We want to bid for the county technical colleges' next tender. They need a six-axis collaborative robot arm with a camera at the wrist, for loading machines and picking parts off benches in their training halls. Students will teach it by leading it by hand. Plan on one model, 500 a year. It has to carry 4 kg, at up to 2 g while moving, and reach at least 850 mm from the shoulder axis to the last axis. Keep it under 25 kg. Every joint should manage 150°/s, and the base and the tool should each turn at least 240° either way. The tender asks for ±0.1 mm repeatability and IP54, because of coolant mist and dust.

Sleeves and hair mustn't find anything to catch on, and students will grab the camera end, so allow for a 150 N push there. If the supply is cut, the arm must hold its load and not fall. College technicians do the repairs on site with hand tools. The arm runs from our existing control box: 48 V, about 220 W in typical work. It bolts to the colleges' stands, which have four M10 threads in a square on a 148 mm circle. They also have two 6 mm dowels on a 138 mm circle, each 32° outside the same neighbouring pair of bolts. Tools fit ISO 9409-1-50-4-M6 and plug into M8 sockets at 24 V, up to 1.5 A.

Our own shop machines, welds, bends sheet, prints and assembles. Around us are the usual forges, foundries, extruders, moulders, gear cutters, spring makers, platers and electronics assemblers, so choose what suits.

# The design

**Design decisions**

1. **What the stretched arm asks of its shoulder.** I set 429 mm from shoulder to elbow, 386 mm to the first wrist axis and 131.5 mm to the last axis: 946.5 mm. Level, the payload asks 4 × 9.81 × 0.9465 = 37 N·m of J2. The arm's own weight adds about 74, an estimate until the links are weighed. Bending the wrist to 45° takes the flange out to 815 + √(131.5² + 131²) = 1,001 mm and adds 2 N·m, so the static case is about 113 N·m. At J4 the payload asks 4 × 9.81 × 0.186 = 7 N·m, and about 11 with the wrist's own weight.

2. **Letting the arm fold past itself.** Links in one plane would collide early. I set them side by side: the elbow brings the forearm's axis 133 mm beside the upper arm's, which leaves 133 − 60 − 43 = 30 mm between the tubes. J5 comes back into the upper arm's plane, so J3 stops at ±155°.

3. **Two joint sizes.** Small joints throughout fail at once: they give 39 N·m, and the payload alone asks that much of J2. Large ones throughout put 1.15 kg more gear and motor into each wrist joint. That adds 1.145 × 9.81 × (0.815 + 0.815 + 0.9465) = 29 N·m, which takes J2 past its 130. So J1 to J3 are large and J4 to J6 small, with one internal layout. The payload at 2 g will make J1 and J2 a third size.

4. **A gear without play.** Planetary gears with 3 arcminutes of backlash would let the flange move 0.9 mm at 1,001 mm. I use hollow strain wave gears. With the flexspline held and the circular spline as output, the motor makes 101 turns for one.

| | J1–J3 | J4–J6 |
|---|---|---|
| Static need | 113 N·m at J2; J3 less; J1 only accelerates | 11 N·m |
| Motor × 101, before losses | 1.85 → 187 N·m | 0.55 → 56 N·m |
| Taken as rated / peak | 130 / 157 N·m | 39 / 54 N·m |
| Gear, mean / peak | 140 / 204 N·m | 39 / 54 N·m |
| Speed | 3,030 rpm → 180°/s | 3,790 rpm → 225°/s |

 The gear's crossed roller bearing carries the next link. At the upper tube's 3 mm waist, 157 N·m gives 157,000 / (π × 49² × 3) = 7 MPa.

 J3 bears 4 × 9.81 × 0.572 = 22 N·m of payload and about 6.8 × 9.81 × 0.41 = 27 of forearm, wrist and hand. Its current limit is therefore 120 N·m: above the 2 × 49 = 98 that it needs at 2 g, and below the 165 or so that the upper tube's clamped end holds. The full 157 would leave that end only 5%.

5. **Catching a falling arm with a small solenoid.** A plain friction brake that holds J2 with some margin needs 83 N on its linings, and a magnet must pull that off whenever the arm moves. Here light springs lift two pins into a four-toothed ratchet on the motor shaft, and a solenoid holds them down with 7 N. The pins ride on a disc clamped between two linings, which slips at 2 × 0.35 × 0.024 m × 83 N = 1.4 N·m. That is 141 N·m at the joint, and up to 188 against a load that drives the gear backward: above the load, and below the gear's 204 peak. In the wrists 20 N gives 34 N·m. In J3 the large spring could put 188 N·m on a tube end that holds about 165, so a thinner one of 51 N gives 87, and up to 115 backward, against a load of 49. The ratchet sits on a tolerance ring that gives at 3 to 5 N·m, so a catch at speed doesn't hit the pins with the rotor's full inertia.

6. **Knowing the angle at switch-on.** A sensor reads a magnetic disc on the motor shaft. A 54:18 gear pair drives an absolute sensor that only has to tell which motor turn it is, 3.6° of the joint. Its play of about 0.7° is therefore harmless.

7. **Wires that twist inside.** Cables outside would catch sleeves. Slip rings would need up to 13 contacts per joint, two Ethernet links among them, for travel that is limited anyway. The harness runs loose through a tube on each axis, fixed to the joint's output and bored Ø19 or Ø14. A stay low in the base gives J1 about 183 mm of free length: 270° / 0.183 m = 1,480°/m. The wires are loose PTFE flex in an open braid, without a jacket.

8. **Links that part with hand keys.** A turned ring is screwed to each link face. The joint's output plate plugs into its collar and takes eight radial screws under a rubber band. Arm tubes clamp onto plugged rings with 16 M3 screws of T10 drive at each end, and the end nearer the base is also bonded.

9. **The hand end.** The flange stands on four posts that carry the tool load past a soft, glowing light ring. The camera sits 75 mm off J6 and looks parallel to it. Three buttons and two M8 sockets are wired to a board behind the flange. The sockets' caps stand 4 mm out, where a sleeve would catch, so a rubber collar slopes up to each. A rubber strip fills the gap of about 2 mm between pod and flange, which would take hair.

**Making**

- Large and small housings, 1,500 of each a year: A356, gravity die-cast with a core for the cable way, then milled and painted.
- Base and elbow, 500 each: A356, sand-cast. Arm tubes: A356, cast hollow and turned. End shell: A356, cast and milled.
- Rings, output and bearing plates, cable tubes: 6061, turned. Motor shafts: 7075. Base cover, cable stay and camera bracket: 5052 sheet, laser-cut. Sensor gears and tube steadies: acetal.
- Brake: 42CrMo4 for disc, engaging plate and hardened ratchet; laser-cut steel sheet for preload plate, fork, pressure washer and shim; headed pins; coiled lift springs.
- Caps and camera shell: moulded PC-ABS, with draft and even walls. Camera face: translucent PC.
- Seam bands, tube bands, cap rims, socket collars and gap strip: moulded NBR. Pod gaskets: die-cut foam. Button strap: printed PA12.
- Bought: gears, motors, bearings, solenoids, sensors, wave springs, linings, camera, buttons, sockets and fasteners. Boards are placed and soldered; harnesses arrive tested.

**Assembly and service**

1. Shrink the stator into the warm housing and bond in the lower lining.
2. Build gear, bearing plate, shaft and rotor as one unit, and screw it in from the output end.
3. Fit output plate and cable tube, then the brake from the rear, setting its torque by shim.
4. Stack the boards.
5. Join the links from the base outward, closing each seam with its band and then threading its harness with the joint at mid-travel.
6. Fit end module, with its socket collars glued on, then camera, gap strip, base cover and caps; set the zeros and J3's current limit, and run under load.

For service, a cap opens onto the boards, with the brake under them. A joint comes off by its bands and its radial or tube screws, with any tube pin driven inward, but its harness must be unplugged and threaded again. A spare for J3 must have the 51 N friction spring, and J3's current limit must be set again whenever the joint or its boards are changed. The screws behind a bonded tube end are reached through the tube.

**Check against the brief**

The model below still lacks a stronger J1 and J2. No arm goes out before that is in, nor without the buffer in its control box.

- Payload 4 kg: met on static torque, 113 of 130 N·m at J2 with the load's centre at the flange; 100 mm further out adds up to 4.
- Payload at 2 g: missed at full stretch, where the payload's 79 N·m and the arm's 74 already make 153 of J2's 157 before the arm's own mass is sped up. Nearer in, to be tested. At full stretch J1 misses it too: swinging the payload sideways at 2 g takes 79 N·m, and the forearm, wrist and hand about 6.8 × 0.839² × 19.6 = 94 more, above its 157. Both joints need a larger gear and motor, for up to 79 + 2 × 74 = 227 N·m, and a wider housing round them, within the 2.8 kg still free; giving up some of the 96 mm of spare reach would lower that.
- Reach 850 mm: met, 946.5 mm.
- Mass under 25 kg: met as modelled, 22.2 kg calculated; what the larger J1 and J2 add still has to be worked out.
- Speed 150°/s: met by motor speed, 180 and 225°/s.
- Base and tool ±240°: met, ±270°, except with the hand folded back beside J4, where the camera pod would strike it; the controller must bar that pose.
- Stand and tool patterns: met, with four Ø11 holes on 148 mm, two Ø6 on 138 mm and four M6 on 50 mm. The foot's dowel holes leave only 2 mm of metal to its edge, so it must be widened there.
- ±0.1 mm, IP54, 220 W and the 1.5 A tool supply: to be tested. The EPDM sealing washers swell in oily coolant and must become NBR first.
- 150 N push: J2 and J3 can't hold it, as shown below; strength to be tested.
- Leading by hand: a button frees the joints, but the force needed through the 101:1 gears has to be worked out.
- Holds when the supply is cut: met on torque, 141 N·m against 113 at J2, the tightest, but the arm dips first. A pin may wait 90° of motor turn, or 0.9° of the joint. J2, J3 and J4 together can let the flange sink 27 mm, plus any slip. A 3 F capacitor buffer in the control box keeps the 48 V, the controller and the stop lines up while the drives halt the arm and ease it onto the pins. From 48 down to 40 V it gives ½ × 3 × (48² − 40²) = 1,056 J, about a second at the line's full 20 A × 48 V = 960 W; the halt has to be timed under full load. If the arm's cable is pulled, the full dip remains; its speed and the load on the gears have to be tested.
- Nothing to catch on: met. The arm's own wiring is all inside. At the hand the collars rise level with the socket caps, with less than 1 mm round each, and the strip closes the gap between pod and flange to where it is 5 mm wide and open.
- Repair with hand tools: met for boards and whole joints; parts that are pressed, shrunk or bonded need a workshop.

Trade-offs still open:
- Travel is limited in software, without hard stops. Moved by hand with the drives off, a joint could overtwist its harness: the controller must brake it at its limit, or it needs a stop.
- The harnesses wear, and need a twist-life test.
- The wrist gears' peak rating equals the drive's peak, so only the current limit protects them, without margin. It must be set lower; J4 needs about 2 × 11 = 22 N·m at 2 g.
- The upper tube's clamped end should hold about 165 N·m, against 120 from J3's drive and up to 115 from its brake as it catches a fall. It holds by friction alone, so the joint must be proved.
- J2 and J3 give way to a hard push. At full stretch, 150 N down at the hand asks 150 × 1.001 + 113 = 263 N·m of J2, above its drive's 157 and its brake's 188. With the forearm level and loaded, 150 N down at the hand asks 150 × 0.572 + 49 = 135 N·m of J3, above its drive's 120 and its brake's 115, so the arm sinks until the push ends. The push test must include this. Unless the colleges agree to an arm that yields, both joints' drives and brakes and J3's tube end must be made stronger.

design.py (build123d, millimetres) builds the pieces and their assembly, and ends with product, the parts list, where each made piece names the folder of its shop programs. Its other words: bodies: what moves as one, the first standing still; joins: how the copies of a body hold; joints: a tree, each at 0 in the pose drawn; couples: gears, screws, belts and cables; followers: pushed along until they touch; springs: their two ends; order: each copy with the way it comes from, and how far; show: about six seconds of the product at work; stands: false if it is held, hung or bolted down; mounted: what a wall, door or bench holds; yearly: how many are made in a year; spec: the ratings, loads, sizes and flows of such a product; drives: what moves each axis; tools: tool points with their payload; harnesses: wires and cables with their ends, holds and runs, cut to length. Part 1 of 3:

FILE: design.py
"""Six-axis collaborative arm with a wrist camera: three large and three small joint modules, two tubes, an elbow and an end module."""

from functools import cache
from math import acos, atan2, cos, degrees, hypot, radians, sin, tan
from types import SimpleNamespace

from build123d import *


# ---- Links
SHOULDER_Z, UPPER_ARM, FOREARM, TOOL = 149, 429, 386, 131
FOOT_TURN = -7
POSE = (-30, 43, -103.5, 16, -74.5, -32)  # each axis from the controller's zero
TRAVEL = (270, 180, 155, 180, 180, 270)
RATIO = 101  # 200 teeth in 202, with the flexspline held

# ---- Screws: pitch, clearance hole, cap head, key
PITCH = {2: 0.4, 2.5: 0.45, 3: 0.5, 4: 0.7, 5: 0.8, 6: 1}
CLEAR = {2: 2.4, 2.5: 2.9, 3: 3.4, 4: 4.5, 5: 5.5}
HEAD = {2: 3.8, 2.5: 4.5, 3: 5.5, 4: 7}
KEY = {2: 1.5, 2.5: 2, 3: 2.5, 4: 3, 5: 4}
SUNK_HEAD = 2.24  # ISO 10642, in diameters
LEAD_IN, FIT, PRESS = 0.5, 0.02, 0.015  # chamfer; play and interference on the radius
PILOT_FIT, BEARING_PRESS, SHAFT_PRESS, SHRINK, TUBE_PRESS = 0.06, 0.006, 0.04, 0.045, 0.025  # on the radius: rings, k5 seats, motor shafts, stators, cable tubes
PLUG_FIT, PLUG_ROOT = 0.02, 0.25  # on the radius: the tube rings' plugs, fine-turned to H7/g6, and the step to their milled root, which the tube's mouth clears
STRETCH, BAND_LIP, LIP_SQUEEZE, BAND_SQUEEZE = 0.4, 2.2, 0.4, 0.1  # rubber is drawn into what it grips
WASHER, WASHER_FITTED = 1, 0.8  # sealing washers
RING_SCREWS, GEAR_SCREWS = 8, 12
RING_START = 180 / RING_SCREWS
DOWEL_D, DOWEL_LENGTH, DOWEL_GRIP = 4, 16, 7
DOWEL_HOLE, DOWEL_REACH = DOWEL_D - 2 * PRESS, DOWEL_LENGTH - DOWEL_GRIP + 0.5

# ---- Ends of the arm tubes: the collar runs on past its band, under a skirt of the ring, so that the screws stand two diameters from its edge
# Sixteen screws of 1.6 kN could draw a collar in by 0.06, three times its play, so it grips the plug with 17 kN. At a friction of 0.3 that holds 165 N m of bending
# The end of each tube that is nearer the base never comes apart: retaining compound adds 220 and 110 N m there at 2.7 MPa. Its ring's screws are reached through the tube.
TUBE_BAND = 6.5
TUBE_FOOT, TUBE_TUCK, TUBE_TRENCH, TUBE_SCREW, TUBE_SCREW_HEAD, TUBE_SCREW_LENGTH, TUBE_PIN = 1.5, 3, 5.2, 3, 5.5, 10, 3  # ISO 14581 screws
TUBE_COLLAR_LENGTH, TUBE_SCREW_Z = TUBE_TUCK + TUBE_BAND, TUBE_TUCK + TUBE_BAND / 2

# ---- Joint modules: z runs from the output end to the cap, x along the branch, and the origin is where their axes cross
RIM_SLOPE, RIM_TOP_SLOPE, TOP_SLOPE = 0.47, 0.38, 0.075
GASKET, CAP_EDGE = 1, 3
PILLAR_R, PILLAR_ANGLES, PILLAR_SCREW, PILLAR_STUD = 35.5, (42, 126, 234, 318), 2.5, 6
LARGE = SimpleNamespace(
    name="Large", r=60, swell=1.5, wall=4, blend=65, branch=71, mount=-78, lip=3, gap=9.2,
    seat_r=61, room_r=57, rim_low=50, rim=57, rim_top=68, rim_r=63.5, top=90, top_r=57.5, cap_wall=2.5, stack_turn=0,
    cap_screw=3, cap_circle=51.5, cap_angles=(42, 146, 214, 318), cap_pillars=(70, 65, 65, 70),
    pilot=2.5, pilot_r=56, ring_bore=38, ring_circle=44.5, ring_screw=5, ring_length=14, plug_length=30, flange=11,
    ring_seal=52.6, flange_bore=39.5, core_floor=-25, tube_wall=3, output_screws=16, tube_screws=16, far_turn=0,
    plate_r=51, radial_length=12, spline_z=-65, boss_z=-81,
    size=25, screw=4, gear_r=55, gear_length=34, race=24, race_r=44, gear_circle=51, gear_screw_length=35,
    spline_r=42.5, spline=10, spline_circle=38.5, output_length=25, flex_r=31.3, seal_r=(33.6, 46.6),
    bearing="6807", shaft_r=17.5, bearing_r=23.5, wave_bore=14.5, back_plate=4, tube_r=11, tube_bore=9.5,
    stator_r=42.5, rotor_r=25.5, stack=22, end_turns=6, motor_wall=47, deck=17.2,
    preload=30, slip_spring=83, slip_strip=0.53, plug_way=8, steady_rise=8, bundle_r=2.6,
    rated=130, peak=157, speed=180)
SMALL = SimpleNamespace(
    name="Small", r=43, swell=1.2, wall=3.1, blend=52, branch=62.5, mount=-69, lip=2.5, gap=7,
    seat_r=43.5, room_r=40, rim_low=28, rim=32, rim_top=40, rim_r=46, top=62, top_r=41, cap_wall=2, stack_turn=11,
    cap_screw=2.5, cap_circle=PILLAR_R, cap_angles=PILLAR_ANGLES, cap_pillars=(22, 18, 18, 22),
    pilot=2, pilot_r=39, ring_bore=26, ring_circle=31, ring_screw=4, ring_length=12, plug_length=25, flange=9.5,
    ring_seal=36.1, flange_bore=27, core_floor=-41, tube_wall=2.3, output_screws=8, tube_screws=16, far_turn=180,
    plate_r=36, radial_length=10, spline_z=-58.5, boss_z=-72.5,
    size=17, screw=3, gear_r=40, gear_length=26.5, race=19, race_r=31.5, gear_circle=37, gear_screw_length=30,
    spline_r=30, spline=7.5, spline_circle=27, output_length=20, flex_r=21.6, seal_r=(23.6, 33.1),
    bearing="6805", shaft_r=12.5, bearing_r=18.5, wave_bore=10, back_plate=3, tube_r=8.5, tube_bore=7,
    stator_r=32.5, rotor_r=19.2, stack=12, end_turns=5, motor_wall=35.5, deck=2.2,
    preload=20, slip_spring=20, slip_strip=0.33, plug_way=6, steady_rise=0, bundle_r=1.9,
    rated=39, peak=54, speed=225)
BEARING_WIDTH, BALL_R, WAVE_WASHER, WAVE_PRESS, TUBE_COLLAR, SPIGOT = 7, 1, 1.2, 0.15, 1, 1.2
# The rear bearing locates the rotor both ways, between the bearing plate's shoulder and a snap ring, which takes the gear's thrust of 126 N
SNAP, SNAP_WALL, SNAP_GROOVE, SNAP_DEPTH, SNAP_LAND, END_FLOAT = 1.5, 2.3, 1.6, 0.6, 2, 0.05
CORD, GROOVE_WIDTH, GROOVE_DEPTH = 1.2, 1.587, 0.95
for S in (LARGE, SMALL):
    S.floor = S.mount + S.lip  # the output plate's seat in the seam ring
    S.front = S.floor + S.gap  # the housing's output end
    S.radial_z = S.floor + S.gap / 2
    S.collar_r = S.gear_r - 0.4
    S.tube_end = S.mount + TUBE_FOOT
    S.gear_back = S.spline_z + S.gear_length
    S.gear_seat = S.gear_back + S.back_plate
    S.bearing_z = (S.spline_z - 0.5 - BEARING_WIDTH, S.gear_back + 1 - BEARING_WIDTH)
    S.snap_z = S.bearing_z[1] - SNAP - END_FLOAT
    S.stack_z = S.gear_seat + 0.5 + S.end_turns
    S.motor_back = S.stack_z + S.stack + S.end_turns
    S.plug = S.plug_length - S.ring_length
MODULES = (LARGE, LARGE, LARGE, SMALL, SMALL, SMALL)
SIZES = {"Large": LARGE, "Small": SMALL}
J3_DRIVE = SimpleNamespace(slip_spring=51, slip_strip=0.45, rated=120, peak=120)  # gentler than its size allows: the upper tube's clamped end holds 165 N m

# ---- Brake, encoders and boards, alike in all joints; z counts from the housing's deck
SHEET, FORK_SHEET, BOARD = 1.52, 1.21, 1.6
BRAKE_TURN, STROKE = 66, 2.2
DECK_BORE, DISC_R, DISC_BORE, RECESS_DEPTH, LINING = 22.5, 25.8, 15.2, 5.4, 0.5
DISC_RIM, HUB_R, HUB_TOP, HUB_BOTTOM = 1, 22, -2.6, -7
DISC_DEPTH = RECESS_DEPTH - LINING
DISC_TOP = DISC_RIM - DISC_DEPTH
PRESSURE_SHEET, SHIM, SLIP_WAVES, TAB_WIDTH, TAB_R, TAB_ANGLES = 0.61, 0.46, 3.5, 6, 27, (45, 225)
PRESSURE_TOP = DISC_TOP + LINING + PRESSURE_SHEET
SLIP_HEIGHT = -PRESSURE_TOP - SHIM
ENGAGE_SHEET, ENGAGE_R, ENGAGE_BORE, GUIDE_HOLE = 1.9, 24.3, 15.3, 4.3
PRELOAD_R, LUG_R = 28, 3.8
PIN_CIRCLE, PIN_D, PIN_HEAD, PIN_HEAD_HEIGHT, GUIDES, STOPS, STOP_LENGTH = 18.5, 4, 5.4, 0.8, 4, 2, 5
ENGAGE_Z, RATCHET_Z, RATCHET_TOP, RATCHET_SEAT = 1.6, 7.3, 9.2, 3.2
RATCHET_HUB, RATCHET_ROOT, RATCHET_TIP, TEETH, TOOTH_TIP, TOOTH_FLANK, TOOTH_FILLET = 14.6, 15.4, 21, 4, 3.6, 11, 2.1
NECK_R, TAIL_R, TAIL_FLAT, TAIL_BORE, TAIL_END, FLAT_TURN, CLIP_R, CLIP = 14.4, 13.5, 12.7, 11.5, 13.6, 112, 12.8, 1.2
RATCHET_BORE, TOLERANCE_R, TOLERANCE_WIDTH, TOLERANCE_GROOVE = TAIL_R + 0.05, 13, 4, 4.15
TOLERANCE_Z = (RATCHET_SEAT + RATCHET_TOP) / 2
CODE_Z, CODE_TOP, CODE_HUB = 10.6, 14.5, 16
PIVOT_X, PIVOT_Z, PIVOT_D, FORK_IN, FORK_TOP, EAR_IN, EAR_WIDTH = -24.5, 6.5, 2, 22.3, 12.5, 23.8, 6
SOLENOID_Y, SOLENOID_Z, SOLENOID, SOLENOID_SCREWS = 29, 17, (15, 13, 26), (22, 32)
TIE_X, TIE_TOP = 30.5, 40
LEAD_HOLE_R, LEAD_HOLE_D = 32.5, 8
SPACERS = (15, 6, 8)
BOARD_Z = [SHEET + sum(SPACERS[:k + 1]) + k * BOARD for k in range(3)]
BOARD_R, DRIVER_R, STEADY_R, STEADY_FLANGE, BUSH_LENGTH, BUSH_SQUEEZE, WHEEL_FLAT = 39, 55, 9.5, 12, 5, 0.3, 0.6
BRIDGE, BRIDGE_Y, BRIDGE_SCREW_X, BRIDGE_THREAD, THERMAL_PAD = (54, 9.525, 23.812), -44.5, 23.5, 10.5, 0.38  # the large drivers' heat bridge
MODULE, WHEEL_TEETH, PINION_TEETH, GEAR_Z, GEAR_WIDTH, BACKLASH, SPINDLE_D = 0.5, 54, 18, 28.2, 3.5, 0.08, 3
SENSOR_Y = -MODULE * (WHEEL_TEETH + PINION_TEETH) / 2
POWER_PLUGS, WRIST_PLUGS, EARTH_TAB = {"J1": (19.3, 7.7), "J2": (21.4, -7.7)}, {"J1": (21.4, 11), "J2": (21.4, -7.7)}, (26, 7.7)
DATA_PLUGS, MOTOR_PLUG, BRAKE_PLUG = {"J1": (15.3, -19.9), "J2": (4, -28.4), "J5": (15.1, -27.4)}, (0, 22.3), (-14.5, 23.5)
BUS, VIDEO, STOP_LINES = ("TXP", "TXN", "RXP", "RXN"), ("CAM1P", "CAM1N", "CAM2P", "CAM2N"), ("RUN_A", "RUN_B")

# ---- Base
BASE_TOP = SHOULDER_Z + LARGE.mount
FOOT_R, FOOT, LOBE_R, LOBE_WIDTH, COLUMN_R, FOOT_BLEND, FOOT_EDGE = 74, 10, 86, 36, 62.5, 8, 2
BOLT_R, BOLT_HOLE, FOOT_PIN_R, FOOT_PIN_ANGLES = 74, 11, 69, (13, 167)
COVER_R, COVER_CIRCLE, COVER_SCREWS, COVER_DEPTH = 61.5, 57.5, 6, 4
FOOT_BORE, BASE_DECK, INLET_Z, INLET_Y, INLET_THREAD = 47, 55, 36, 66, 25
STAY_WIDTH, STAY_DROP, STAY_LEG, STAY_END, STAY_SCREWS = 24, 30, 33, 48, [(42, 6), (42, -6)]

# ---- Elbow: sections from the J3 face to the forearm face, as (outer x, z), (inner x, z), half width
ELBOW_Z, ELBOW_X, ELBOW_WALL = 55, 64, 3.5
ELBOW_ROWS = [((-60, 55), (60, 55), 60), ((-60, 43), (60, 53), 60), ((-58.5, 28), (60, 51), 59.5), ((-51, 2), (60, 48.5), 55), ((-33, -27), (60.4, 46.2), 47),
              ((2, -40), (61.2, 44.4), 43.5), ((30, -42.7), (62.2, 43.4), 43), ((50, -43), (63.2, 43), 43), ((64, -43), (64, 43), 43)]
UPPER_WAIST, FORE_WAIST = 50.5, 36.5

# ---- End module: z as in J6, x toward the camera
SHELL_END, LIGHT_END, FLANGE_BACK, SHELL_ROOM, SHELL_DECK = -113, -118, -124, 39.2, -80
FLANGE_R, FLANGE_CIRCLE, FLANGE_START, FLANGE_EDGE, FLANGE_BLEND = SMALL.r + 0.2, 37, 30, 3.5, 2
POST_D, POST_SEAT, LIGHT_SQUEEZE, NECK_BRIDGE, SHELL_BORE, DOME_WALL = 8, 2, 0.35, 3.5, 25.5, 3.5
FREE_ANGLE, FREE_Z, SOCKET_ANGLES, SOCKET_Z = 63, -89, (232, 272), -88
BUTTON_THREAD, SOCKET_THREAD, SPOT_FACE = 12, 8, 2.25
RAMP_R, RAMP_EDGE, RAMP_BORE, GLUE = 13, 0.8, 11.8, 0.05  # the sockets' rubber collars
TOOL_BOARD_Z, LED_BOARD_Z, TOOL_PILLARS = -99.6, -113.2, (45, 180, 315)
TOOL_PLUGS = {"J1": 130, "J2": 174, "J3": 325, "J4": 0, "J5": 272, "J6": 219, "J7": 90, "J8": 60, "J9": 30}  # angles on the tool board
# the pod's sections: z, inner x, outer x, half width, fullness
POD_BACK = [(-113, 45.5, 104, 37, 3.2), (-104, 45.7, 103.6, 36.7, 3.2), (-95, 45.9, 103, 36.2, 3.2), (-86, 46.2, 101.2, 35, 3.1), (-78, 47.2, 97.3, 32.4, 2.9),
            (-71, 50, 91, 27.5, 2.7), (-66.2, 55.5, 82.5, 19.5, 2.5), (-64, 62, 75, 10.5, 2.3), (-63.4, 66.5, 70.5, 3.5, 2.2)]
POD_FRONT = [(-113, 45.5, 104, 37, 3.2), (-143.5, 46.3, 102.9, 35.5, 3.2), (-174, 47.3, 101.2, 33.4, 3.2)]
POD_FACE = [(-174, 47.3, 101.2, 33.4, 3.2), (-181, 47.6, 100.8, 32.9, 3.2)]
LENS_X, POD_WALL, NECK_WIDTH, NECK_TOP, NECK_BLEND = 75, 2.2, 30, -75, 3
SCOOP_X, SCOOP_Y, SCOOP_Z = 60, 20, -121
POD_SCREWS = [(55.5, 25), (55.5, -25)]
FACE_SCREWS = [(92, 19), (92, -19), (54, 13), (54, -13)]
FACE_WALL, FACE_SINK, FACE_EDGE = 2.5, 3.5, 2.5
POD_PILLAR, POD_LIP, FOAM, FOAM_FITTED = 55, 0.9, 1.5, 1
CAMERA, CAMERA_LENGTH, CAMERA_HOLES, LAMP_SPACER = 29, 30, [(LENS_X + 11, 11), (LENS_X - 11, -11)], 18
CAMERA_PIN, CAMERA_PIN_LENGTH, CAMERA_PINS, BRACKET_PINS = 2, 6, [(x, -y) for x, y in CAMERA_HOLES], [(97, 0), (LENS_X, 30)]
CAMERA_PIN_HOLE, CAMERA_PIN_DEPTH = CAMERA_PIN - 0.02, CAMERA_PIN_LENGTH - SHEET + 0.5
LAMP_PLUG = (0, -15)
STRAP_X, STRAP_WIDTH, STRAP_END, STRAP = 73, 27, -107, 1.1
POD_BUTTONS = [Plane((STRAP_X, -38, -95), x_dir=(1, 0, 0), z_dir=(0, -1, 0)), Plane((STRAP_X, -30.5, -72.5), x_dir=(1, 0, 0), z_dir=(0, -0.8, 0.6))]

UP = (Align.CENTER, Align.CENTER, Align.MIN)
DOWN = (Align.CENTER, Align.CENTER, Align.MAX)


# ======== Shared features

def polar(r, angle):
    return r * cos(radians(angle)), r * sin(radians(angle))


def half_section(points):
    """The face that a round piece is revolved from; points are (radius, z)."""
    return Face(Wire.make_polygon([(r, 0, z) for r, z in points]))


def ring_section(inner, outer, low, high):
    return half_section([(inner, low), (outer, low), (outer, high), (inner, high)])


def circle_of(r, count, start=0, z=0):
    return [Rot(0, 0, start + 360 * k / count) * Pos(r, 0, z) for k in range(count)]


def radial(r, z, angle):
    """A place on a cylinder, with its z pointing outward."""
    return Rot(0, 0, angle) * Pos(r, 0, z) * Rot(0, 90, 0)


def radial_screws(r, z):
    return [radial(r, z, RING_START + 360 * k / RING_SCREWS) for k in range(RING_SCREWS)]


def tube_screws(S, r, z):
    return [radial(r, z, RING_START / 2 + 360 * k / S.tube_screws) for k in range(S.tube_screws)]


FLIP = Rot(180, 0, 0)


def drill(d, depth):
    Cylinder(d / 2, depth, align=DOWN, mode=Mode.SUBTRACT)


def drill_blind(d, depth):
    add(Solid.revolve(half_section([(0, -depth - 0.3 * d), (d / 2, -depth), (d / 2, 0), (0, 0)]), 360, Axis.Z), mode=Mode.SUBTRACT)


def tap(d, depth):
    drill(d, depth)
    drill(d - PITCH[d], depth + 2 * PITCH[d])


def countersink(d, depth, head_d=None):
    r, head = CLEAR[d] / 2, (head_d or SUNK_HEAD * d) / 2
    add(Solid.revolve(half_section([(0, -depth), (r, -depth), (r, r - head), (head + 1, 1), (0, 1)]), 360, Axis.Z), rotation=(0, 0, 45), mode=Mode.SUBTRACT)


def seal_groove(r, z):
    """An O-ring's groove, from z upward."""
    revolve(ring_section(r - GROOVE_WIDTH / 2, r + GROOVE_WIDTH / 2, z, z + GROOVE_DEPTH), mode=Mode.SUBTRACT)


def slant(z, slope):
    return Plane((0, 0, z), x_dir=(1, 0, slope), z_dir=(-slope, 0, 1))


def slant_disc(r, z, slope):
    """The slanting section of a cylinder."""
    return Face(Wire([Edge.make_ellipse(r * hypot(1, slope), r, slant(z, slope))]))


def link_face(S, place):
    """Pilot recess, screw circle and dowel hole that take a seam ring or a tube ring"""
    with Locations(place):
        drill(2 * S.pilot_r, S.pilot)
        with Locations(*circle_of(S.ring_circle, RING_SCREWS, RING_START, -S.pilot)):
            tap(S.ring_screw, ring_thread(S))
        with Locations(dowel_place(S) * Pos(0, 0, -S.pilot)):
            drill(DOWEL_HOLE, ring_thread(S))


def ring_thread(S):
    return S.ring_length - S.lip - S.pilot + 2


def dowel_place(S):
    return Pos(0, S.ring_circle, 0)


def branch_face(S):
    return Pos(S.branch, 0, 0) * Rot(0, 90, 0)


# ======== Housings and caps

def tee_skin(S):
    """The T with its blends, swelling beyond a crease that sweeps from the back to the branch."""
    r, wide, a, ramp, low, high = S.r, S.r + S.swell, S.blend, 3 * S.swell, S.front, S.top

    def back(radius, lift, end):
        crease = Edge.make_spline([(-radius * t, -2 * r, lift - 0.79 * r * t ** 1.5) for t in (0, 0.2, 0.4, 0.6, 0.8, 1, 1.1)])
        side = Face(Wire([crease, *Wire.make_polygon([crease @ 1, (-1.1 * radius, -2 * r, end), (0, -2 * r, end), crease @ 0], close=False).edges()]))
        barrel = Solid.make_cylinder(radius, 6 * r, Plane.XY.offset(-3 * r)) & Solid.extrude(side, (0, 4 * r, 0))
        face = barrel.faces().filter_by(GeomType.CYLINDER)[0]
        edge = face.edges().filter_by(GeomType.BSPLINE)[0]
        return face, Wire([edge])

    def arch(angle, half_width, way=1):
        x, z = a * (1 - cos(radians(angle))), way * a * (1 - sin(radians(angle)))
        inward = Vector(a - x, 0, way * a - z)
        return Edge.make_ellipse(half_width, r, Plane((x, 0, z), x_dir=(0, 1, 0), z_dir=Vector(0, 1, 0).cross(inward)), 0, 180)

    def width(angle):
        return wide - S.swell * (1 - cos(radians(angle))) / (1 - cos(radians(last)))

    last = 66
    (below, crease_foot), (above, crease_crest) = back(r, 0, low), back(wide, ramp, high)
    faces = [below, above, *Shell.make_loft([crease_foot, crease_crest], ruled=True).faces()]
    fading = Shell.make_loft([Wire([arch(t, width(t))]) for t in range(0, last + 1, 6)]).face()
    upper = Face.revolve(arch(last, r), 90 - last, Axis((a, 0, a), (0, -1, 0)))
    lower = Face.revolve(arch(0, r, -1), 90, Axis((a, 0, -a), (0, 1, 0)))
    faces += [fading, upper, lower, Face.extrude(arch(0, wide), (0, 0, high - a)), Face.extrude(arch(0, r, -1), (0, 0, low + a))]
    faces += [Face.extrude(arch(90, r, way), (S.branch - a, 0, 0)) for way in (1, -1)]
    for side in (1, -1):
        fade, top, bottom = (f.edges().sort_by(lambda e: side * (e @ 0.5).Y)[-1] for f in (fading, upper, lower))
        tip, foot, shoulder = arch(last, r) @ (side < 0), Vector(0, side * r, 0), Vector(0, side * wide, ramp)
        faces += [Face(Wire([fade, Edge.make_line(tip, shoulder), Edge.make_line(shoulder, (0, side * wide, a))])), Face(Wire.make_polygon([tip, foot, shoulder])),
                  Face(Wire([top, bottom, Edge.make_line((0, side * r, -a), foot), Edge.make_line(foot, tip)]))]
    rims = Shell(faces).edges()
    for axis, at in ((2, low), (2, high), (0, S.branch)):
        faces.append(Face(Wire([e for e in rims if all(abs(tuple(e @ t)[axis] - at) < 0.001 for t in (0, 0.5, 1))])))
    return Solid(Shell(faces)).fix()


def pillar_places(S, r=PILLAR_R, angles=PILLAR_ANGLES):
    return [Rot(0, 0, S.stack_turn + angle) * Pos(r, 0, S.deck) for angle in angles]


def bridge_screws(z):
    return [Pos(side * BRIDGE_SCREW_X, BRIDGE_Y, z) for side in (1, -1)]


def tab_notches(S):
    return pillar_places(S, TAB_R, [BRAKE_TURN + angle for angle in TAB_ANGLES])


@cache
def housing_body(name):
    S = SIZES[name]
    with BuildPart() as body:
        add(tee_skin(S))
        split(bisect_by=slant(S.rim_low, RIM_SLOPE), keep=Keep.BOTTOM)
        add(Solid.make_cylinder(S.seat_r, 2 * S.top).split(slant(S.rim, RIM_SLOPE), Keep.BOTTOM).split(slant(S.rim_low, RIM_SLOPE), Keep.TOP))
    return body.part


@cache
def housing_room(name):
    """The cored hollow: the board room, and the cable way round the motor into the branch"""
    S = SIZES[name]
    with BuildPart() as room:
        with BuildSketch(Plane.YZ):
            Circle(S.r - S.wall)
            with Locations((0, S.core_floor)):
                Rectangle(2 * S.r, 2 * S.r, align=(Align.CENTER, Align.MAX), mode=Mode.SUBTRACT)
        extrude(amount=S.branch - S.flange)
        split(bisect_by=Plane.YZ.offset(S.r * 0.4))
        with BuildSketch(Plane.YZ):
            Circle(S.flange_bore)
        extrude(amount=S.branch + 30)
        with Locations((0, 0, S.gear_seat)):  # a moat round the motor
            Cylinder(S.room_r, S.deck - S.gear_seat, align=UP)
        revolve(half_section([(0, S.front), (S.r + 0.5, S.front), (S.r + 0.5, S.gear_seat + 13), (S.motor_wall, S.gear_seat + 16), (S.motor_wall, S.deck), (0, S.deck)]), mode=Mode.SUBTRACT)
        with BuildSketch(Plane.XY.offset(S.deck)):  # ribs under the cap's pillars
            with Locations(*(Rot(0, 0, S.stack_turn + angle) * Pos(S.cap_circle - 6 * (cos(radians(angle)) > 0), 0) for angle in S.cap_angles)):
                SlotCenterToCenter(12, 2 * LUG_R + 1)
            if S is LARGE:  # and under the heat bridge
                with Locations(*(Rot(0, 0, degrees(atan2(BRIDGE_Y, side * BRIDGE_SCREW_X))) * Pos(S.cap_circle, 0) for side in (1, -1))):
                    SlotCenterToCenter(12, 2 * LUG_R)
        extrude(amount=S.gear_seat - S.deck, mode=Mode.SUBTRACT)
        with Locations((0, 0, S.deck)):
            Cylinder(S.room_r, S.top + 15, align=UP)
    return room.part


def make_housing(S):
    with BuildPart() as housing:
        add(housing_body(S.name))
        add(housing_room(S.name), mode=Mode.SUBTRACT)
        stack_end, seat, relief = S.stack_z + S.stack, S.stator_r - SHRINK, S.stator_r - 1
        revolve(half_section([(0, S.front), (S.gear_r + LEAD_IN, S.front), (S.gear_r, S.front + LEAD_IN), (S.gear_r, S.gear_seat), (seat, S.gear_seat),
                              (seat, stack_end), (relief, stack_end), (relief, S.motor_back + 1.5), (DECK_BORE, S.motor_back + 1.5), (DECK_BORE, S.deck - RECESS_DEPTH),
                              (DISC_R + 0.2, S.deck - RECESS_DEPTH), (DISC_R + 0.2, S.deck), (0, S.deck)]), mode=Mode.SUBTRACT)  # seats of gear, stator and brake disc
        with Locations(*(place * FLIP for place in circle_of(S.gear_circle, GEAR_SCREWS, z=S.gear_seat))):
            tap(S.screw, gear_thread(S))
        with Locations(*pillar_places(S)):
            tap(PILLAR_SCREW, PILLAR_STUD)
        if S is LARGE:
            with Locations(*pillar_places(S, S.cap_circle, S.cap_angles)):
                tap(S.cap_screw, PILLAR_STUD + 1)
            with Locations(*bridge_screws(S.deck)):
                tap(3, BRIDGE_THREAD)
        with Locations(*tab_notches(S)):
            drill(TAB_WIDTH + 0.3, -DISC_TOP)
        with Locations((*polar(LEAD_HOLE_R, S.stack_turn + 90), S.deck)):
            drill_blind(LEAD_HOLE_D, S.deck - S.motor_back)
        link_face(S, branch_face(S))
    return housing.part


def gear_thread(S):
    return S.gear_screw_length - S.race - S.back_plate + 1.5


def cap_body(S, inset=0):
    """The cap's outside, or with an inset its inside."""
    with BuildPart() as body:
        loft([slant_disc(S.seat_r - inset, S.rim + GASKET, RIM_SLOPE), slant_disc(S.top_r - inset, S.top - inset, TOP_SLOPE)], ruled=True)
        fillet(body.faces().filter_by(GeomType.PLANE).sort_by(Axis.Z)[-1].edges(), max(CAP_EDGE - inset, 1))
    return body.part


def cap_seats(S):
    """Where the cap lies on its four pillars."""
    return [place * Pos(0, 0, pillar_foot(S) + length) for place, length in zip(pillar_places(S, S.cap_circle, S.cap_angles), S.cap_pillars)]


def pillar_foot(S):
    return 0 if S is LARGE else BOARD_Z[2] + BOARD


def cap_notches(S, inset):
    """The four screw recesses, or with an inset the walls round them."""
    width = HEAD[S.cap_screw] + 1.5 + 2 * inset
    with BuildPart() as notch:
        with BuildSketch(Plane.XY.offset(S.cap_wall - inset)):
            with Locations((10, 0)):
                SlotCenterToCenter(20, width)
        extrude(amount=12, taper=-2)
    return [place * notch.part for place in cap_seats(S)]


def cap_room(S):
    with BuildPart() as room:
        add(cap_body(S, S.cap_wall))
        add(cap_notches(S, S.cap_wall), mode=Mode.SUBTRACT)
    return room.part


def make_cap(S):
    with BuildPart() as cap:
        add(cap_body(S))
        add(cap_notches(S, 0), mode=Mode.SUBTRACT)
        add(cap_room(S), mode=Mode.SUBTRACT)
        with Locations(*(place * Pos(0, 0, S.cap_wall) for place in cap_seats(S))):
            drill(CLEAR[S.cap_screw], S.cap_wall)
    return cap.part


def rim_rows(S):
    return [(S.rim_r - 0.8, S.rim_low, RIM_SLOPE), (S.rim_r - 0.1, S.rim_low + 1, RIM_SLOPE), (S.rim_r, S.rim, RIM_SLOPE),
            (S.rim_r - 0.7, S.rim_top - 0.8, RIM_TOP_SLOPE), (S.rim_r - 1.5, S.rim_top, RIM_TOP_SLOPE)]


def make_cap_rim(S):
    """Rubber sleeve stretched over the edges of cap and housing, with a fin between them."""
    with BuildPart() as rim:
        loft([slant_disc(*row) for row in rim_rows(S)], ruled=True)
        for z, keep in ((S.rim, Keep.BOTTOM), (S.rim + GASKET + 0.15, Keep.TOP)):
            add(Solid.make_cylinder(S.seat_r - STRETCH, 2 * S.top).split(slant(z, RIM_SLOPE), keep), mode=Mode.SUBTRACT)
        Cylinder(S.seat_r - S.cap_wall - 0.5, 4 * S.top, mode=Mode.SUBTRACT)
    return rim.part


def make_seam_band(S):
    """Covers the radial screws; its greased lip seals on the end of the housing."""
    with BuildPart() as band:
        low, tip, bore = S.floor - BAND_SQUEEZE, S.front + LIP_SQUEEZE, S.collar_r - STRETCH
        lip = [(S.r, S.front - 0.2), (S.r - 0.7, tip), (S.r - 1.1, tip), (S.r - 1.8, tip - BAND_LIP)]
        revolve(half_section([(bore, low), (S.r, low), (S.r + 0.1, S.radial_z), *lip, (bore, tip - BAND_LIP)]))
    return band.part


def make_tube_band(S):
    """Covers a tube's screws, squeezed between the ring's skirt and the tube's shoulder."""
    with BuildPart() as band:
        low, high, bore = S.tube_end + TUBE_TUCK - LIP_SQUEEZE, S.tube_end + TUBE_COLLAR_LENGTH + LIP_SQUEEZE, S.collar_r - STRETCH
        revolve(half_section([(bore, low), (S.r - 0.1, low), (S.r + 0.1, (low + high) / 2), (S.r - 0.1, high), (bore, high)]))
    return band.part


# ======== Rings that join the links

def ring_foot(S, edge):
    """The side of a ring that lies in a link's pilot recess, from the bore out to the visible edge."""
    low, r = S.mount - S.pilot, S.pilot_r - PILOT_FIT
    return [(S.ring_bore, low), (r - LEAD_IN, low), (r, low + LEAD_IN), (r, S.mount + 0.1), (S.r, S.mount + 0.1), (S.r, edge)]


def seam_ring_profile(S):
    top = S.front + 2.5
    return ring_foot(S, S.floor) + [(S.collar_r, S.floor), (S.collar_r, top), (S.plate_r + LEAD_IN, top), (S.plate_r, top - LEAD_IN), (S.plate_r, S.floor), (S.ring_bore, S.floor)]


def make_seam_ring(S):
    with BuildPart() as ring:
        revolve(half_section(seam_ring_profile(S)))
        seal_groove(S.ring_seal, S.mount - S.pilot)
        with Locations(*circle_of(S.ring_circle, RING_SCREWS, RING_START, S.floor)):
            countersink(S.ring_screw, S.lip + S.pilot)
        with Locations(dowel_place(S) * Pos(0, 0, S.floor)):
            drill(DOWEL_D + 0.1, S.lip + S.pilot)
        with Locations(*radial_screws(S.collar_r, S.radial_z)):
            countersink(S.screw, 5)
    return ring.part


def tube_ring_profile(S):
    top, skirt, r = S.floor + S.plug, S.tube_end + TUBE_TUCK, S.plate_r - PLUG_FIT
    return ring_foot(S, skirt) + [(r, skirt), (r, top - 2 * LEAD_IN), (r - 0.3, top), (S.ring_bore, top)]


def radial_thread(S, length):
    return length - (S.collar_r - S.plate_r) + 1.1


def make_tube_ring(S):
    with BuildPart() as ring:
        revolve(half_section(tube_ring_profile(S)))
        revolve(ring_section(S.plate_r + PLUG_ROOT, S.plate_r + TUBE_TRENCH, S.tube_end, S.tube_end + TUBE_TUCK), mode=Mode.SUBTRACT)
        seal_groove(S.ring_seal, S.mount - S.pilot)
        with Locations(*circle_of(S.ring_circle, RING_SCREWS, RING_START, S.floor + S.plug)):
            countersink(S.ring_screw, S.plug_length)
        with Locations(dowel_place(S) * Pos(0, 0, S.mount - S.pilot) * FLIP):
            drill_blind(DOWEL_D + 0.1, DOWEL_REACH)
        with Locations(*tube_screws(S, S.plate_r, S.tube_end + TUBE_SCREW_Z)):
            tap(TUBE_SCREW, radial_thread(S, TUBE_SCREW_LENGTH))
        with Locations(radial(S.plate_r, S.tube_end + TUBE_SCREW_Z, 0)):  # through, so that the pin can be driven clear of the tube
            drill(TUBE_PIN - 2 * PRESS, S.plate_r - S.ring_bore + 1)
    return ring.part


def output_plate_profile(S):
    rim, boss, seat_floor = S.plate_r - PILOT_FIT, S.bearing_r + 3, S.bearing_z[0] - WAVE_WASHER
    return [(S.tube_r + LEAD_IN, S.boss_z), (boss - 2, S.boss_z), (boss, S.boss_z + 2), (boss, S.floor), (rim - LEAD_IN, S.floor), (rim, S.floor + LEAD_IN), (rim, S.spline_z + 1.5),
            (S.spline_r + LEAD_IN, S.spline_z + 1.5), (S.spline_r, S.spline_z + 1), (S.spline_r, S.spline_z), (S.bearing_r + LEAD_IN, S.spline_z), (S.bearing_r + FIT, S.spline_z - LEAD_IN),
            (S.bearing_r + FIT, seat_floor), (S.bearing_r - 3.5, seat_floor), (S.bearing_r - 3.5, seat_floor - 0.5), (S.tube_r, seat_floor - 0.5), (S.tube_r, S.boss_z + LEAD_IN)]


def output_screws(S, z):
    return circle_of(S.spline_circle, S.output_screws, RING_START / 2, z)


def plate_dowel(S):
    return DOWEL_REACH - S.lip - S.pilot


def make_output_plate(S):
    with BuildPart() as plate:
        revolve(half_section(output_plate_profile(S)))
        seal_groove(S.seal_r[0], S.spline_z - GROOVE_DEPTH)
        with Locations(*(place * FLIP for place in output_screws(S, S.floor))):
            drill(CLEAR[S.screw], S.spline_z - S.floor)
            drill(2 * S.screw, S.screw + 0.2)
        with Locations(*radial_screws(S.plate_r, S.radial_z)):
            tap(S.screw, radial_thread(S, S.radial_length))
        with Locations(dowel_place(S) * lift(S.floor) * FLIP):
            drill(DOWEL_D + 2 * PRESS, plate_dowel(S))
            drill(DOWEL_D - 0.2, plate_dowel(S) + 1)
    return plate.part


def bearing_plate_profile(S):
    """Its spigot centres it in the flexspline's brim; the rim stands clear of the housing."""
    hub, low, high, r = S.bearing_r + 1.8, S.snap_z - SNAP_LAND, S.bearing_z[1] + BEARING_WIDTH, S.gear_r - 0.15
    spigot, nose, hollow = S.race_r - FIT, S.gear_back - SPIGOT, S.gear_seat - 1
    return [(S.bearing_r + LEAD_IN, low), (hub, low), (hub, nose), (spigot - 0.3, nose), (spigot, nose + 0.3), (spigot, S.gear_back), (r, S.gear_back), (r, S.gear_seat - LEAD_IN),
            (r - LEAD_IN, S.gear_seat), (S.race_r - 1, S.gear_seat), (S.race_r - 2, hollow), (S.bearing_r - 1.5, hollow), (S.bearing_r - 1.5, high), (S.bearing_r + FIT, high),
            (S.bearing_r + FIT, low + LEAD_IN)]


def make_bearing_plate(S):
    with BuildPart() as plate:
        revolve(half_section(bearing_plate_profile(S)))
        revolve(ring_section(S.shaft_r, S.bearing_r + SNAP_DEPTH, S.snap_z, S.snap_z + SNAP_GROOVE), mode=Mode.SUBTRACT)
        seal_groove(S.seal_r[1], S.gear_back)
        with Locations(*circle_of(S.gear_circle, GEAR_SCREWS, z=S.gear_seat)):
            drill(CLEAR[S.screw], S.back_plate)
    return plate.part


TUBE_TOP = GEAR_Z + GEAR_WIDTH


def cable_tube_profile(S):
    low, seat, top, r = S.boss_z - TUBE_COLLAR, S.bearing_z[0] - 1.5, S.deck + TUBE_TOP, S.tube_r
    return [(S.tube_bore + 1, low), (r + 1.5, low), (r + 1.5, S.boss_z), (r + TUBE_PRESS, S.boss_z), (r + TUBE_PRESS, seat), (r - 0.1, seat + 1), (r - 0.1, top - 0.3),
            (r - 0.4, top), (S.tube_bore + 0.3, top), (S.tube_bore, top - LEAD_IN), (S.tube_bore, low + 2), (S.tube_bore + 0.3, low + 0.7)]


def make_cable_tube(S):
    """Pressed into the output plate against its collar; its far end has two flats for the sensor wheel, and runs on the steady."""
    with BuildPart() as tube:
        revolve(half_section(cable_tube_profile(S)))
        with Locations(*circle_of(S.tube_r - WHEEL_FLAT + 1, 2, z=S.deck + GEAR_Z)):
            Box(2, 2 * S.tube_r, GEAR_WIDTH, align=UP, mode=Mode.SUBTRACT)
    return tube.part


def steady_profile(S):
    """z counts from the control board's underside."""
    flange, r, neck, top = TUBE_TOP + 0.3 - BOARD_Z[2], S.tube_bore - PILOT_FIT, STEADY_R + SHAFT_PRESS, BOARD + S.steady_rise
    low, chimney = flange - 4, [(neck - 0.3, top)] if S.steady_rise else []
    return [(S.plug_way + 0.3, low), (r - 0.3, low), (r, low + LEAD_IN), (r, flange), (STEADY_FLANGE, flange), (STEADY_FLANGE, 0), (neck, 0), (neck, BOARD - 0.3), (neck - 0.3, BOARD),
            *chimney, (S.plug_way + 0.3, top), (S.plug_way, top - 0.3), (S.plug_way, low + 1)]


def make_tube_steady(S):
    """Centres the cable tube on the sensor's own board, keeps the wheel on its flats, and keeps the wires off the tube's mouth. The harness's plugs pass its bore."""
    with BuildPart() as steady:
        revolve(half_section(steady_profile(S)))
    return steady.part


def motor_shaft_profile(S):
    low, seat, socket = S.bearing_z[1] + BEARING_WIDTH, S.shaft_r + 2 - PILOT_FIT, S.gear_back + 14  # the pressed socket swells the rotor's seat by half its play
    neck = [(seat, S.stack_z + S.stack + 0.5), (NECK_R, S.stack_z + S.stack + 3)]
    return [(S.shaft_r + LEAD_IN, low), (seat - 0.2, low), (seat + 1, low + 1.2), (seat + 1, S.stack_z), (seat, S.stack_z), *neck, (NECK_R, S.deck + RATCHET_SEAT), (TAIL_R, S.deck + RATCHET_SEAT),
            (TAIL_R, S.deck + TAIL_END - 0.3), (TAIL_R - 0.3, S.deck + TAIL_END), (TAIL_BORE, S.deck + TAIL_END), (TAIL_BORE, socket),
            (S.shaft_r - SHAFT_PRESS, socket), (S.shaft_r - SHAFT_PRESS, low + LEAD_IN)]


def make_motor_shaft(S):
    with BuildPart() as shaft:
        revolve(half_section(motor_shaft_profile(S)))
        groove, seat = S.deck + RATCHET_TOP, S.deck + TOLERANCE_Z
        revolve(ring_section(CLIP_R, NECK_R, groove, groove + CLIP + 0.1), mode=Mode.SUBTRACT)
        revolve(ring_section(TOLERANCE_R, NECK_R, seat - TOLERANCE_GROOVE / 2, seat + TOLERANCE_GROOVE / 2), mode=Mode.SUBTRACT)
        with Locations(*circle_of(TAIL_FLAT + 2, 2, z=groove)):
            Box(4, 2 * TAIL_R, TAIL_END, align=UP, mode=Mode.SUBTRACT)
    return shaft.part


# ======== Bought drive parts

def make_outer_race(S):
    with BuildPart() as race:
        revolve(ring_section(S.race_r + 0.05, S.gear_r - FIT, S.gear_back - S.race, S.gear_back - 3))
        with Locations(*circle_of(S.gear_circle, GEAR_SCREWS, z=S.gear_back)):
            drill(CLEAR[S.screw], S.race)
        revolve(roller_track(S, 0.05), mode=Mode.SUBTRACT)
    return race.part


def roller_track(S, play):
    z, half = S.gear_back - 3 - (S.race - 3) / 2, S.race / 7 + play
    return half_section([(S.race_r - half, z), (S.race_r, z - half), (S.race_r + half, z), (S.race_r, z + half)])


def make_inner_race(S):
    with BuildPart() as race:
        revolve(ring_section(S.flex_r + 1.5, S.race_r, S.spline_z + S.spline, S.gear_back - 4))
        revolve(roller_track(S, 0))
        with Locations(*(place * FLIP for place in output_screws(S, S.spline_z + S.spline))):
            drill(S.screw, 3 * S.screw)
    return race.part


def make_circular_spline(S):
    with BuildPart() as spline:
        revolve(ring_section(S.flex_r + 0.05, S.spline_r - FIT, S.spline_z, S.spline_z + S.spline))
        chamfer(spline.edges().group_by(Axis.Z)[0].sort_by(SortBy.RADIUS)[-1], LEAD_IN)
        with Locations(*output_screws(S, S.spline_z + S.spline)):
            drill(CLEAR[S.screw], S.spline)
    return spline.part


def make_flexspline(S):
    with BuildPart() as hat:
        inner, brim = S.flex_r - 0.6, S.gear_back - 3
        revolve(half_section([(inner, S.spline_z + 1), (S.flex_r, S.spline_z + 1), (S.flex_r, brim), (S.gear_r - FIT, brim), (S.gear_r - FIT, S.gear_back),
                              (S.race_r, S.gear_back), (S.race_r, brim + 0.6), (inner, brim + 0.6)]))
        with Locations(*circle_of(S.gear_circle, GEAR_SCREWS, z=S.gear_back)):
            drill(CLEAR[S.screw], 3)
    return hat.part


def make_wave_generator(S):
    with BuildPart() as wave:
        (front, back), seat, shoulder, cam = S.bearing_z, S.shaft_r + BEARING_PRESS, S.shaft_r + 1.5, S.flex_r - 0.65
        low, high, end = S.spline_z + 1.5, S.spline_z + S.spline, S.gear_back + 13
        revolve(half_section([(S.wave_bore, front), (seat - 0.3, front), (seat, front + LEAD_IN), (seat, front + BEARING_WIDTH), (shoulder, front + BEARING_WIDTH), (shoulder, low), (cam, low), (cam, high),
                              (shoulder, high), (shoulder, back), (seat, back), (seat, end - LEAD_IN), (seat - 0.3, end), (S.wave_bore, end)]))
    return wave.part


def make_plain_ring(inner, outer, width):
    with BuildPart() as ring:
        revolve(ring_section(inner, outer, 0, width))
    return ring.part


def make_wave_spring(inner, outer, strip, gap, waves):
    """A wave spring for a gap that starts at z = 0, with its crests drawn into both faces."""
    swing = (gap - strip) / 2 + WAVE_PRESS
    rims = [Edge.make_spline([(*polar(r, t), gap / 2 + side * strip / 2 + swing * cos(radians(waves * t))) for t in range(0, 360, 6)], periodic=True, parameters=list(range(61)))
            for r, side in ((inner, -1), (outer, -1), (outer, 1), (inner, 1))]
    with BuildPart() as spring:
        add(Solid(Shell([Face.make_surface_from_curves(a, b) for a, b in zip(rims, rims[1:] + rims[:1])])).fix())
    return spring.part


def make_snap_ring(S):
    with BuildPart() as ring:
        with BuildSketch():
            Circle(S.bearing_r + SNAP_DEPTH)
            Circle(S.bearing_r + SNAP_DEPTH - SNAP_WALL, mode=Mode.SUBTRACT)
            Rectangle(6, 2 * S.bearing_r, align=(Align.CENTER, Align.MIN), mode=Mode.SUBTRACT)
        extrude(amount=SNAP)
    return ring.part


def make_bearing_ring(S, outer):
    track = S.shaft_r + 1.9
    with BuildPart() as ring:
        revolve(ring_section(*((track + 0.05, S.bearing_r) if outer else (S.shaft_r, track)), 0, BEARING_WIDTH))
        chamfer(ring.edges().filter_by(GeomType.CIRCLE), 0.3)
        with Locations(lift(BEARING_WIDTH / 2)):
            Torus(track, BALL_R + 0.05 * outer, mode=Mode.SUBTRACT if outer else Mode.ADD)
    return ring.part


def make_o_ring(r):
    with BuildPart() as ring:
        Torus(r, CORD / 2)
    return ring.part


def make_stator(S):
    with BuildPart() as stator:
        bore, low, high = S.rotor_r + 0.5, S.stack_z, S.stack_z + S.stack
        revolve(ring_section(bore + 1.5, S.stator_r - 1.5, low - S.end_turns, S.motor_back))
        chamfer(stator.edges().filter_by(GeomType.CIRCLE), 1)
        revolve(ring_section(bore, S.stator_r, low, high))
    return stator.part


def make_rotor(S):
    with BuildPart() as rotor:
        revolve(ring_section(S.shaft_r + 2, S.rotor_r, S.stack_z, S.stack_z + S.stack))
        chamfer(rotor.edges().filter_by(GeomType.CIRCLE), LEAD_IN)
    return rotor.part


# ======== Brake: x runs from the fork's pivot toward its tips
# It stands released, with the engaging plate 0.08 over the preload plate, which keeps it from tipping.
# Four springs lift the stop pins 1.5 between the ratchet's teeth with 3.2 N, and the solenoid pushes them 0.7 clear against 5.6 N.
# Their heads then sink into the preload plate's bore with 1.3 to spare, against 0.42 of play in disc, guides and lugs together.
# The disc slips between two linings: 2 x 0.35 x 24 mm x the friction spring's force. A load that drives the gear backward meets a third more.
#   J1 and J2: 1.4 N m, or 141 to 188 at the joint, between the 111 of the stretched arm and the gear's repeated peak of 204.
#   J3: 0.86 N m, or 87 to 115 at the joint, between the load's 49 and the 165 of the upper tube's clamped end.
#   Wrists: 0.34 N m, or 34 to 45 at the joint, between the load's 11 and the gear's 54.
# The spring is squeezed by 4.6, so 0.2 of wear costs 4%. Each brake is set within 3% on a torque gauge by its shim: none, or 0.3 to 0.91 thick.
# A catch at full speed jerks only the ratchet, with 0.08 J (0.13 in the wrists): it gives on its tolerance ring until plate and disc have come up to speed.
# The guide pins then see 790 MPa at most and the stop pins 730, of the 1150 that they bear.

def disc_profile():
    r, edge = DISC_R + 0.1, 0.3
    return [(DISC_BORE, HUB_BOTTOM), (HUB_R - edge, HUB_BOTTOM), (HUB_R, HUB_BOTTOM + edge), (HUB_R, -DISC_DEPTH), (r, -DISC_DEPTH), (r, DISC_TOP),
            (HUB_R, DISC_TOP), (HUB_R, HUB_TOP - edge), (HUB_R - edge, HUB_TOP), (DISC_BORE, HUB_TOP)]


def make_brake_disc():
    """A thin rim between the linings, and a deep hub that seats the guide pins."""
    with BuildPart() as disc:
        revolve(half_section(disc_profile()))
        with Locations(*circle_of(PIN_CIRCLE, GUIDES, 45, HUB_TOP)):
            drill(PIN_D, HUB_TOP - HUB_BOTTOM)
    return disc.part


def make_friction_spring(S):
    """Two turns of flat wire, crest to crest, with the outer crests drawn into both faces."""
    t, halves = S.slip_strip, round(2 * SLIP_WAVES)
    low, high, middle = t / 2 - WAVE_PRESS, SLIP_HEIGHT - t / 2 + WAVE_PRESS, SLIP_HEIGHT / 2
    crests = ([low, middle - t / 2 - FIT] * halves)[:halves] + ([high, middle + t / 2 + FIT] * halves)[:halves]
    heights = [a + (b - a) * (1 - cos(radians(30 * k))) / 2 for a, b in zip(crests, crests[1:]) for k in range(6)] + [high]
    inner, outer = DECK_BORE + 0.2, DISC_R - 0.1
    rims = [Edge.make_spline([(*polar(r, 30 * k / SLIP_WAVES), z + side * t / 2) for k, z in enumerate(heights)], parameters=list(range(len(heights))))
            for r, side in ((inner, -1), (outer, -1), (outer, 1), (inner, 1))]
    ends = [Face(Wire.make_polygon([rim @ end for rim in rims])) for end in (0, 1)]
    with BuildPart() as spring:
        add(Solid(Shell([Face.make_surface_from_curves(a, b) for a, b in zip(rims, rims[1:] + rims[:1])] + ends)).fix())
    return spring.part


def make_brake_shim():
    with BuildPart() as shim:
        with BuildSketch(Plane.XY.offset(-SHIM)):
            Circle(DISC_R)
            Circle(DECK_BORE, mode=Mode.SUBTRACT)
        extrude(amount=SHIM)
    return shim.part


def make_pressure_washer():
    """Lies between the friction spring and the upper lining; its tabs stand in notches of the housing."""
    with BuildPart() as washer:
        with BuildSketch(Plane.XY.offset(DISC_TOP + LINING)):
            Circle(DISC_R)
            with Locations(*(polar(TAB_R, angle) for angle in TAB_ANGLES)):
                Circle(TAB_WIDTH / 2)
            Circle(DECK_BORE, mode=Mode.SUBTRACT)
        extrude(amount=PRESSURE_SHEET)
    return washer.part


def bent_ear(inside, width, top, t=SHEET):
    """A tab bent up from a sheet that lies on z = 0, its inner face at x = inside."""
    with BuildPart() as ear:
        with BuildSketch(Plane.XZ):
            with Locations((inside - t, 2 * t)):
                Circle(2 * t)
                Circle(t, mode=Mode.SUBTRACT)
                Rectangle(2 * t, 2 * t, align=(Align.MIN, Align.MAX), mode=Mode.INTERSECT)
            with Locations((inside, 2 * t)):
                Rectangle(t, top - 2 * t, align=Align.MIN)
        extrude(amount=width / 2, both=True)
    return ear.part

# turn, shift sideways, inner face, width, height: two pivot ears, the solenoid's bracket and the cable tie's post
PRELOAD_EARS = [(90, -PIVOT_X, EAR_IN, EAR_WIDTH, PIVOT_Z + 3), (-90, PIVOT_X, EAR_IN, EAR_WIDTH, PIVOT_Z + 3),
                (90, 0, SOLENOID_Y + SOLENOID[1] / 2, 10, SOLENOID_SCREWS[1] + 3), (-BRAKE_TURN, 0, TIE_X, 5, TIE_TOP)]


def preload_outline():
    with BuildSketch() as outline:
        Circle(PRELOAD_R)
        with Locations(*(Rot(0, 0, angle - BRAKE_TURN) for angle in PILLAR_ANGLES)):
            with Locations((PILLAR_R - 5, 0)):
                SlotCenterToCenter(10, 2 * LUG_R)
            with Locations((PILLAR_R, 0)):
                Circle(CLEAR[PILLAR_SCREW] / 2, mode=Mode.SUBTRACT)
        for turn, shift, inside, width, _ in PRELOAD_EARS:
            with Locations(Rot(0, 0, turn) * Pos(0, shift)):
                Rectangle(inside - SHEET, width, align=(Align.MIN, Align.CENTER))
        Circle(DECK_BORE, mode=Mode.SUBTRACT)
    return outline.sketch


def make_preload_plate():
    with BuildPart() as plate:
        extrude(preload_outline(), SHEET)
        add([Rot(0, 0, turn) * Pos(0, shift) * bent_ear(*ear) for turn, shift, *ear in PRELOAD_EARS])
        with Locations((PIVOT_X, 0, PIVOT_Z)):
            Cylinder(PIVOT_D / 2 + 0.1, 2 * PRELOAD_R, rotation=(90, 0, 0), mode=Mode.SUBTRACT)
        with Locations(*solenoid_screws()):
            drill(CLEAR[2], SHEET)
    return plate.part


def solenoid_screws():
    return [radial(SOLENOID_Y + SOLENOID[1] / 2 + SHEET, z, 90) for z in SOLENOID_SCREWS]


FORK_BACK, FORK_WEB, FORK_TAB, FORK_NOSE = -28.5, 6.5, 7, 3.5


def fork_arm():
    """An arm seen from the side, up to where its bends start."""
    with BuildSketch() as arm:
        top, nose = FORK_TOP - 2 * FORK_SHEET, ENGAGE_Z + ENGAGE_SHEET + FORK_NOSE
        Polygon((FORK_BACK, PIVOT_Z - 3), (PIVOT_X + 4, PIVOT_Z - 3), (PIVOT_X + 10, nose - 1.5), (0, nose - 1.5), (FORK_NOSE, nose), (FORK_NOSE, top), (FORK_BACK, top), align=None)
        with Locations((0, nose)):
            Circle(FORK_NOSE)
        with Locations((0, top)):
            Rectangle(10, 10, align=(Align.CENTER, Align.MIN), mode=Mode.SUBTRACT)
    return arm.sketch


def make_fork():
    with BuildPart() as fork:
        web_x = FORK_BACK + FORK_WEB / 2
        with Locations((web_x, 0, FORK_TOP)):
            Box(FORK_WEB, 2 * (FORK_IN - FORK_SHEET), FORK_SHEET, align=DOWN)
        for side in (1, -1):
            add(Pos(web_x, 0, FORK_TOP) * Rot(0, 0, 90 * side) * FLIP * bent_ear(FORK_IN, FORK_WEB, 3 * FORK_SHEET, FORK_SHEET))
            extrude(Pos(0, side * FORK_IN) * (Plane.XZ * fork_arm()), FORK_SHEET, dir=(0, side, 0))
        tab = Plane((0, FORK_IN, 0), x_dir=(0, 0, 1), z_dir=(0, 1, 0))
        add(tab * bent_ear(FORK_TOP - FORK_SHEET, FORK_TAB, SOLENOID_Y + 3 - FORK_IN, FORK_SHEET))
        with Locations((PIVOT_X, 0, PIVOT_Z)):
            Cylinder(PIVOT_D / 2 - PRESS, 2 * PRELOAD_R, rotation=(90, 0, 0), mode=Mode.SUBTRACT)
    return fork.part


def make_engaging_plate():
    with BuildPart() as plate:
        with BuildSketch(Plane.XY.offset(ENGAGE_Z)):
            Circle(ENGAGE_R)
            Circle(ENGAGE_BORE, mode=Mode.SUBTRACT)
            with PolarLocations(PIN_CIRCLE, GUIDES, 45):
                Circle(GUIDE_HOLE / 2, mode=Mode.SUBTRACT)
            with PolarLocations(PIN_CIRCLE, STOPS):
                Circle(PIN_D / 2, mode=Mode.SUBTRACT)
        extrude(amount=ENGAGE_SHEET)
    return plate.part


def pin_profile(length, tip):
    """A headed pin, with the underside of its chamfered head at z = 0."""
    r, head, edge = PIN_D / 2 + 2 * PRESS, PIN_HEAD / 2, 0.3
    return [(0, -length), (r - tip, -length), (r, tip - length), (r, 0), (head, 0), (head, PIN_HEAD_HEIGHT - edge), (head - edge, PIN_HEAD_HEIGHT), (0, PIN_HEAD_HEIGHT)]


GUIDE_TOP = ENGAGE_Z + ENGAGE_SHEET + STROKE
GUIDE_LENGTH = GUIDE_TOP - HUB_BOTTOM
GUIDE_PROFILE, STOP_PROFILE = pin_profile(GUIDE_LENGTH, 0.25), pin_profile(STOP_LENGTH, 0.1)


def make_guide_pin():
    """Its knurled tip is pressed flush into the brake disc."""
    with BuildPart() as pin:
        revolve(half_section(GUIDE_PROFILE))
    return pin.part


def make_stop_pin():
    """Knurled under its head, and pressed up through the engaging plate."""
    with BuildPart() as pin:
        revolve(half_section(STOP_PROFILE))
    return pin.part


SPRING_WIRE, SPRING_D, SPRING_FITTED = 0.35, 5.2, ENGAGE_Z - HUB_TOP
SPRING_FREE, SPRING_COILS = 9.4, 5


def make_brake_spring():
    return make_plain_ring(SPRING_D / 2 - SPRING_WIRE, SPRING_D / 2, SPRING_FITTED)  # the coil's envelope


def ratchet_profile(stock=0):
    bore, edge = RATCHET_BORE - stock, 0.3
    return [(RATCHET_BORE + edge, RATCHET_SEAT), (RATCHET_HUB, RATCHET_SEAT), (RATCHET_HUB, RATCHET_Z), (RATCHET_TIP, RATCHET_Z), (RATCHET_TIP, RATCHET_TOP),
            (bore, RATCHET_TOP), (bore, RATCHET_SEAT + 2 * (edge + stock))]


def ratchet_gap():
    """The gap between two teeth, centred on x and running on past their tips."""
    with BuildSketch() as gap:
        reach = RATCHET_TIP + 1
        Circle(reach)
        Circle(RATCHET_ROOT, mode=Mode.SUBTRACT)
        half = lambda x: TOOTH_TIP / 2 + (RATCHET_TIP - x) * tan(radians(TOOTH_FLANK))
        with PolarLocations(0, TEETH, 180 / TEETH):
            Polygon((TAIL_R, -half(TAIL_R)), (reach + 1, -half(reach + 1)), (reach + 1, half(reach + 1)), (TAIL_R, half(TAIL_R)), align=None, mode=Mode.SUBTRACT)
    face = gap.faces().sort_by(Axis.Y)[-1].rotate(Axis.Z, -90)
    return face.fillet_2d(TOOTH_FILLET, face.vertices().sort_by(Axis.X)[:2])


def make_ratchet():
    gap = ratchet_gap()
    with BuildPart() as ratchet:
        revolve(half_section(ratchet_profile()))
        for place in circle_of(0, TEETH, z=RATCHET_Z):
            extrude(place * gap, RATCHET_TOP - RATCHET_Z, dir=(0, 0, 1), mode=Mode.SUBTRACT)
    return ratchet.part


def make_tolerance_ring():
    with BuildPart() as ring:  # the envelope of its corrugated strip
        with BuildSketch():
            Circle(RATCHET_BORE + SHAFT_PRESS)
            Circle(TOLERANCE_R - PRESS, mode=Mode.SUBTRACT)
            Rectangle(2, 2 * TAIL_R, align=(Align.CENTER, Align.MIN), mode=Mode.SUBTRACT)
        extrude(amount=TOLERANCE_WIDTH)
    return ring.part


def make_retaining_ring():
    with BuildPart() as ring:
        with BuildSketch():
            Circle(CLIP_R + 2.5)
            with Locations((2.8, CLIP_R + 2.2), (-2.8, CLIP_R + 2.2)):
                Circle(2)
                Circle(1, mode=Mode.SUBTRACT)
            Circle(CLIP_R, mode=Mode.SUBTRACT)
            Rectangle(1.5, 2 * CLIP_R, align=(Align.CENTER, Align.MIN), mode=Mode.SUBTRACT)
        extrude(amount=CLIP)
    return ring.part


def make_solenoid():
    with BuildPart() as frame:
        with Locations((0, SOLENOID_Y, SOLENOID_Z)):
            Box(*SOLENOID, align=UP)
            Cylinder(1.05, SOLENOID[2], align=UP, mode=Mode.SUBTRACT)
        with Locations((0, SOLENOID_Y, SOLENOID_Z + 2)):
            Cylinder(2.05, SOLENOID[2], align=UP, mode=Mode.SUBTRACT)
        with Locations(*solenoid_screws()):
            drill(2, SHEET + 3.5)
    return frame.part


def make_solenoid_rod():
    with BuildPart() as rod:
        with Locations((0, SOLENOID_Y, FORK_TOP + 1)):
            Sphere(1)
            Cylinder(0.99, SOLENOID_Z - FORK_TOP + 1, align=UP)
        with Locations((0, SOLENOID_Y, SOLENOID_Z + 2)):
            Cylinder(2, SOLENOID[2] - 2, align=UP)
    return rod.part


# ======== Encoders and boards

CODE_SCREW = radial(TAIL_FLAT + 3, (CODE_Z + TAIL_END) / 2, FLAT_TURN)
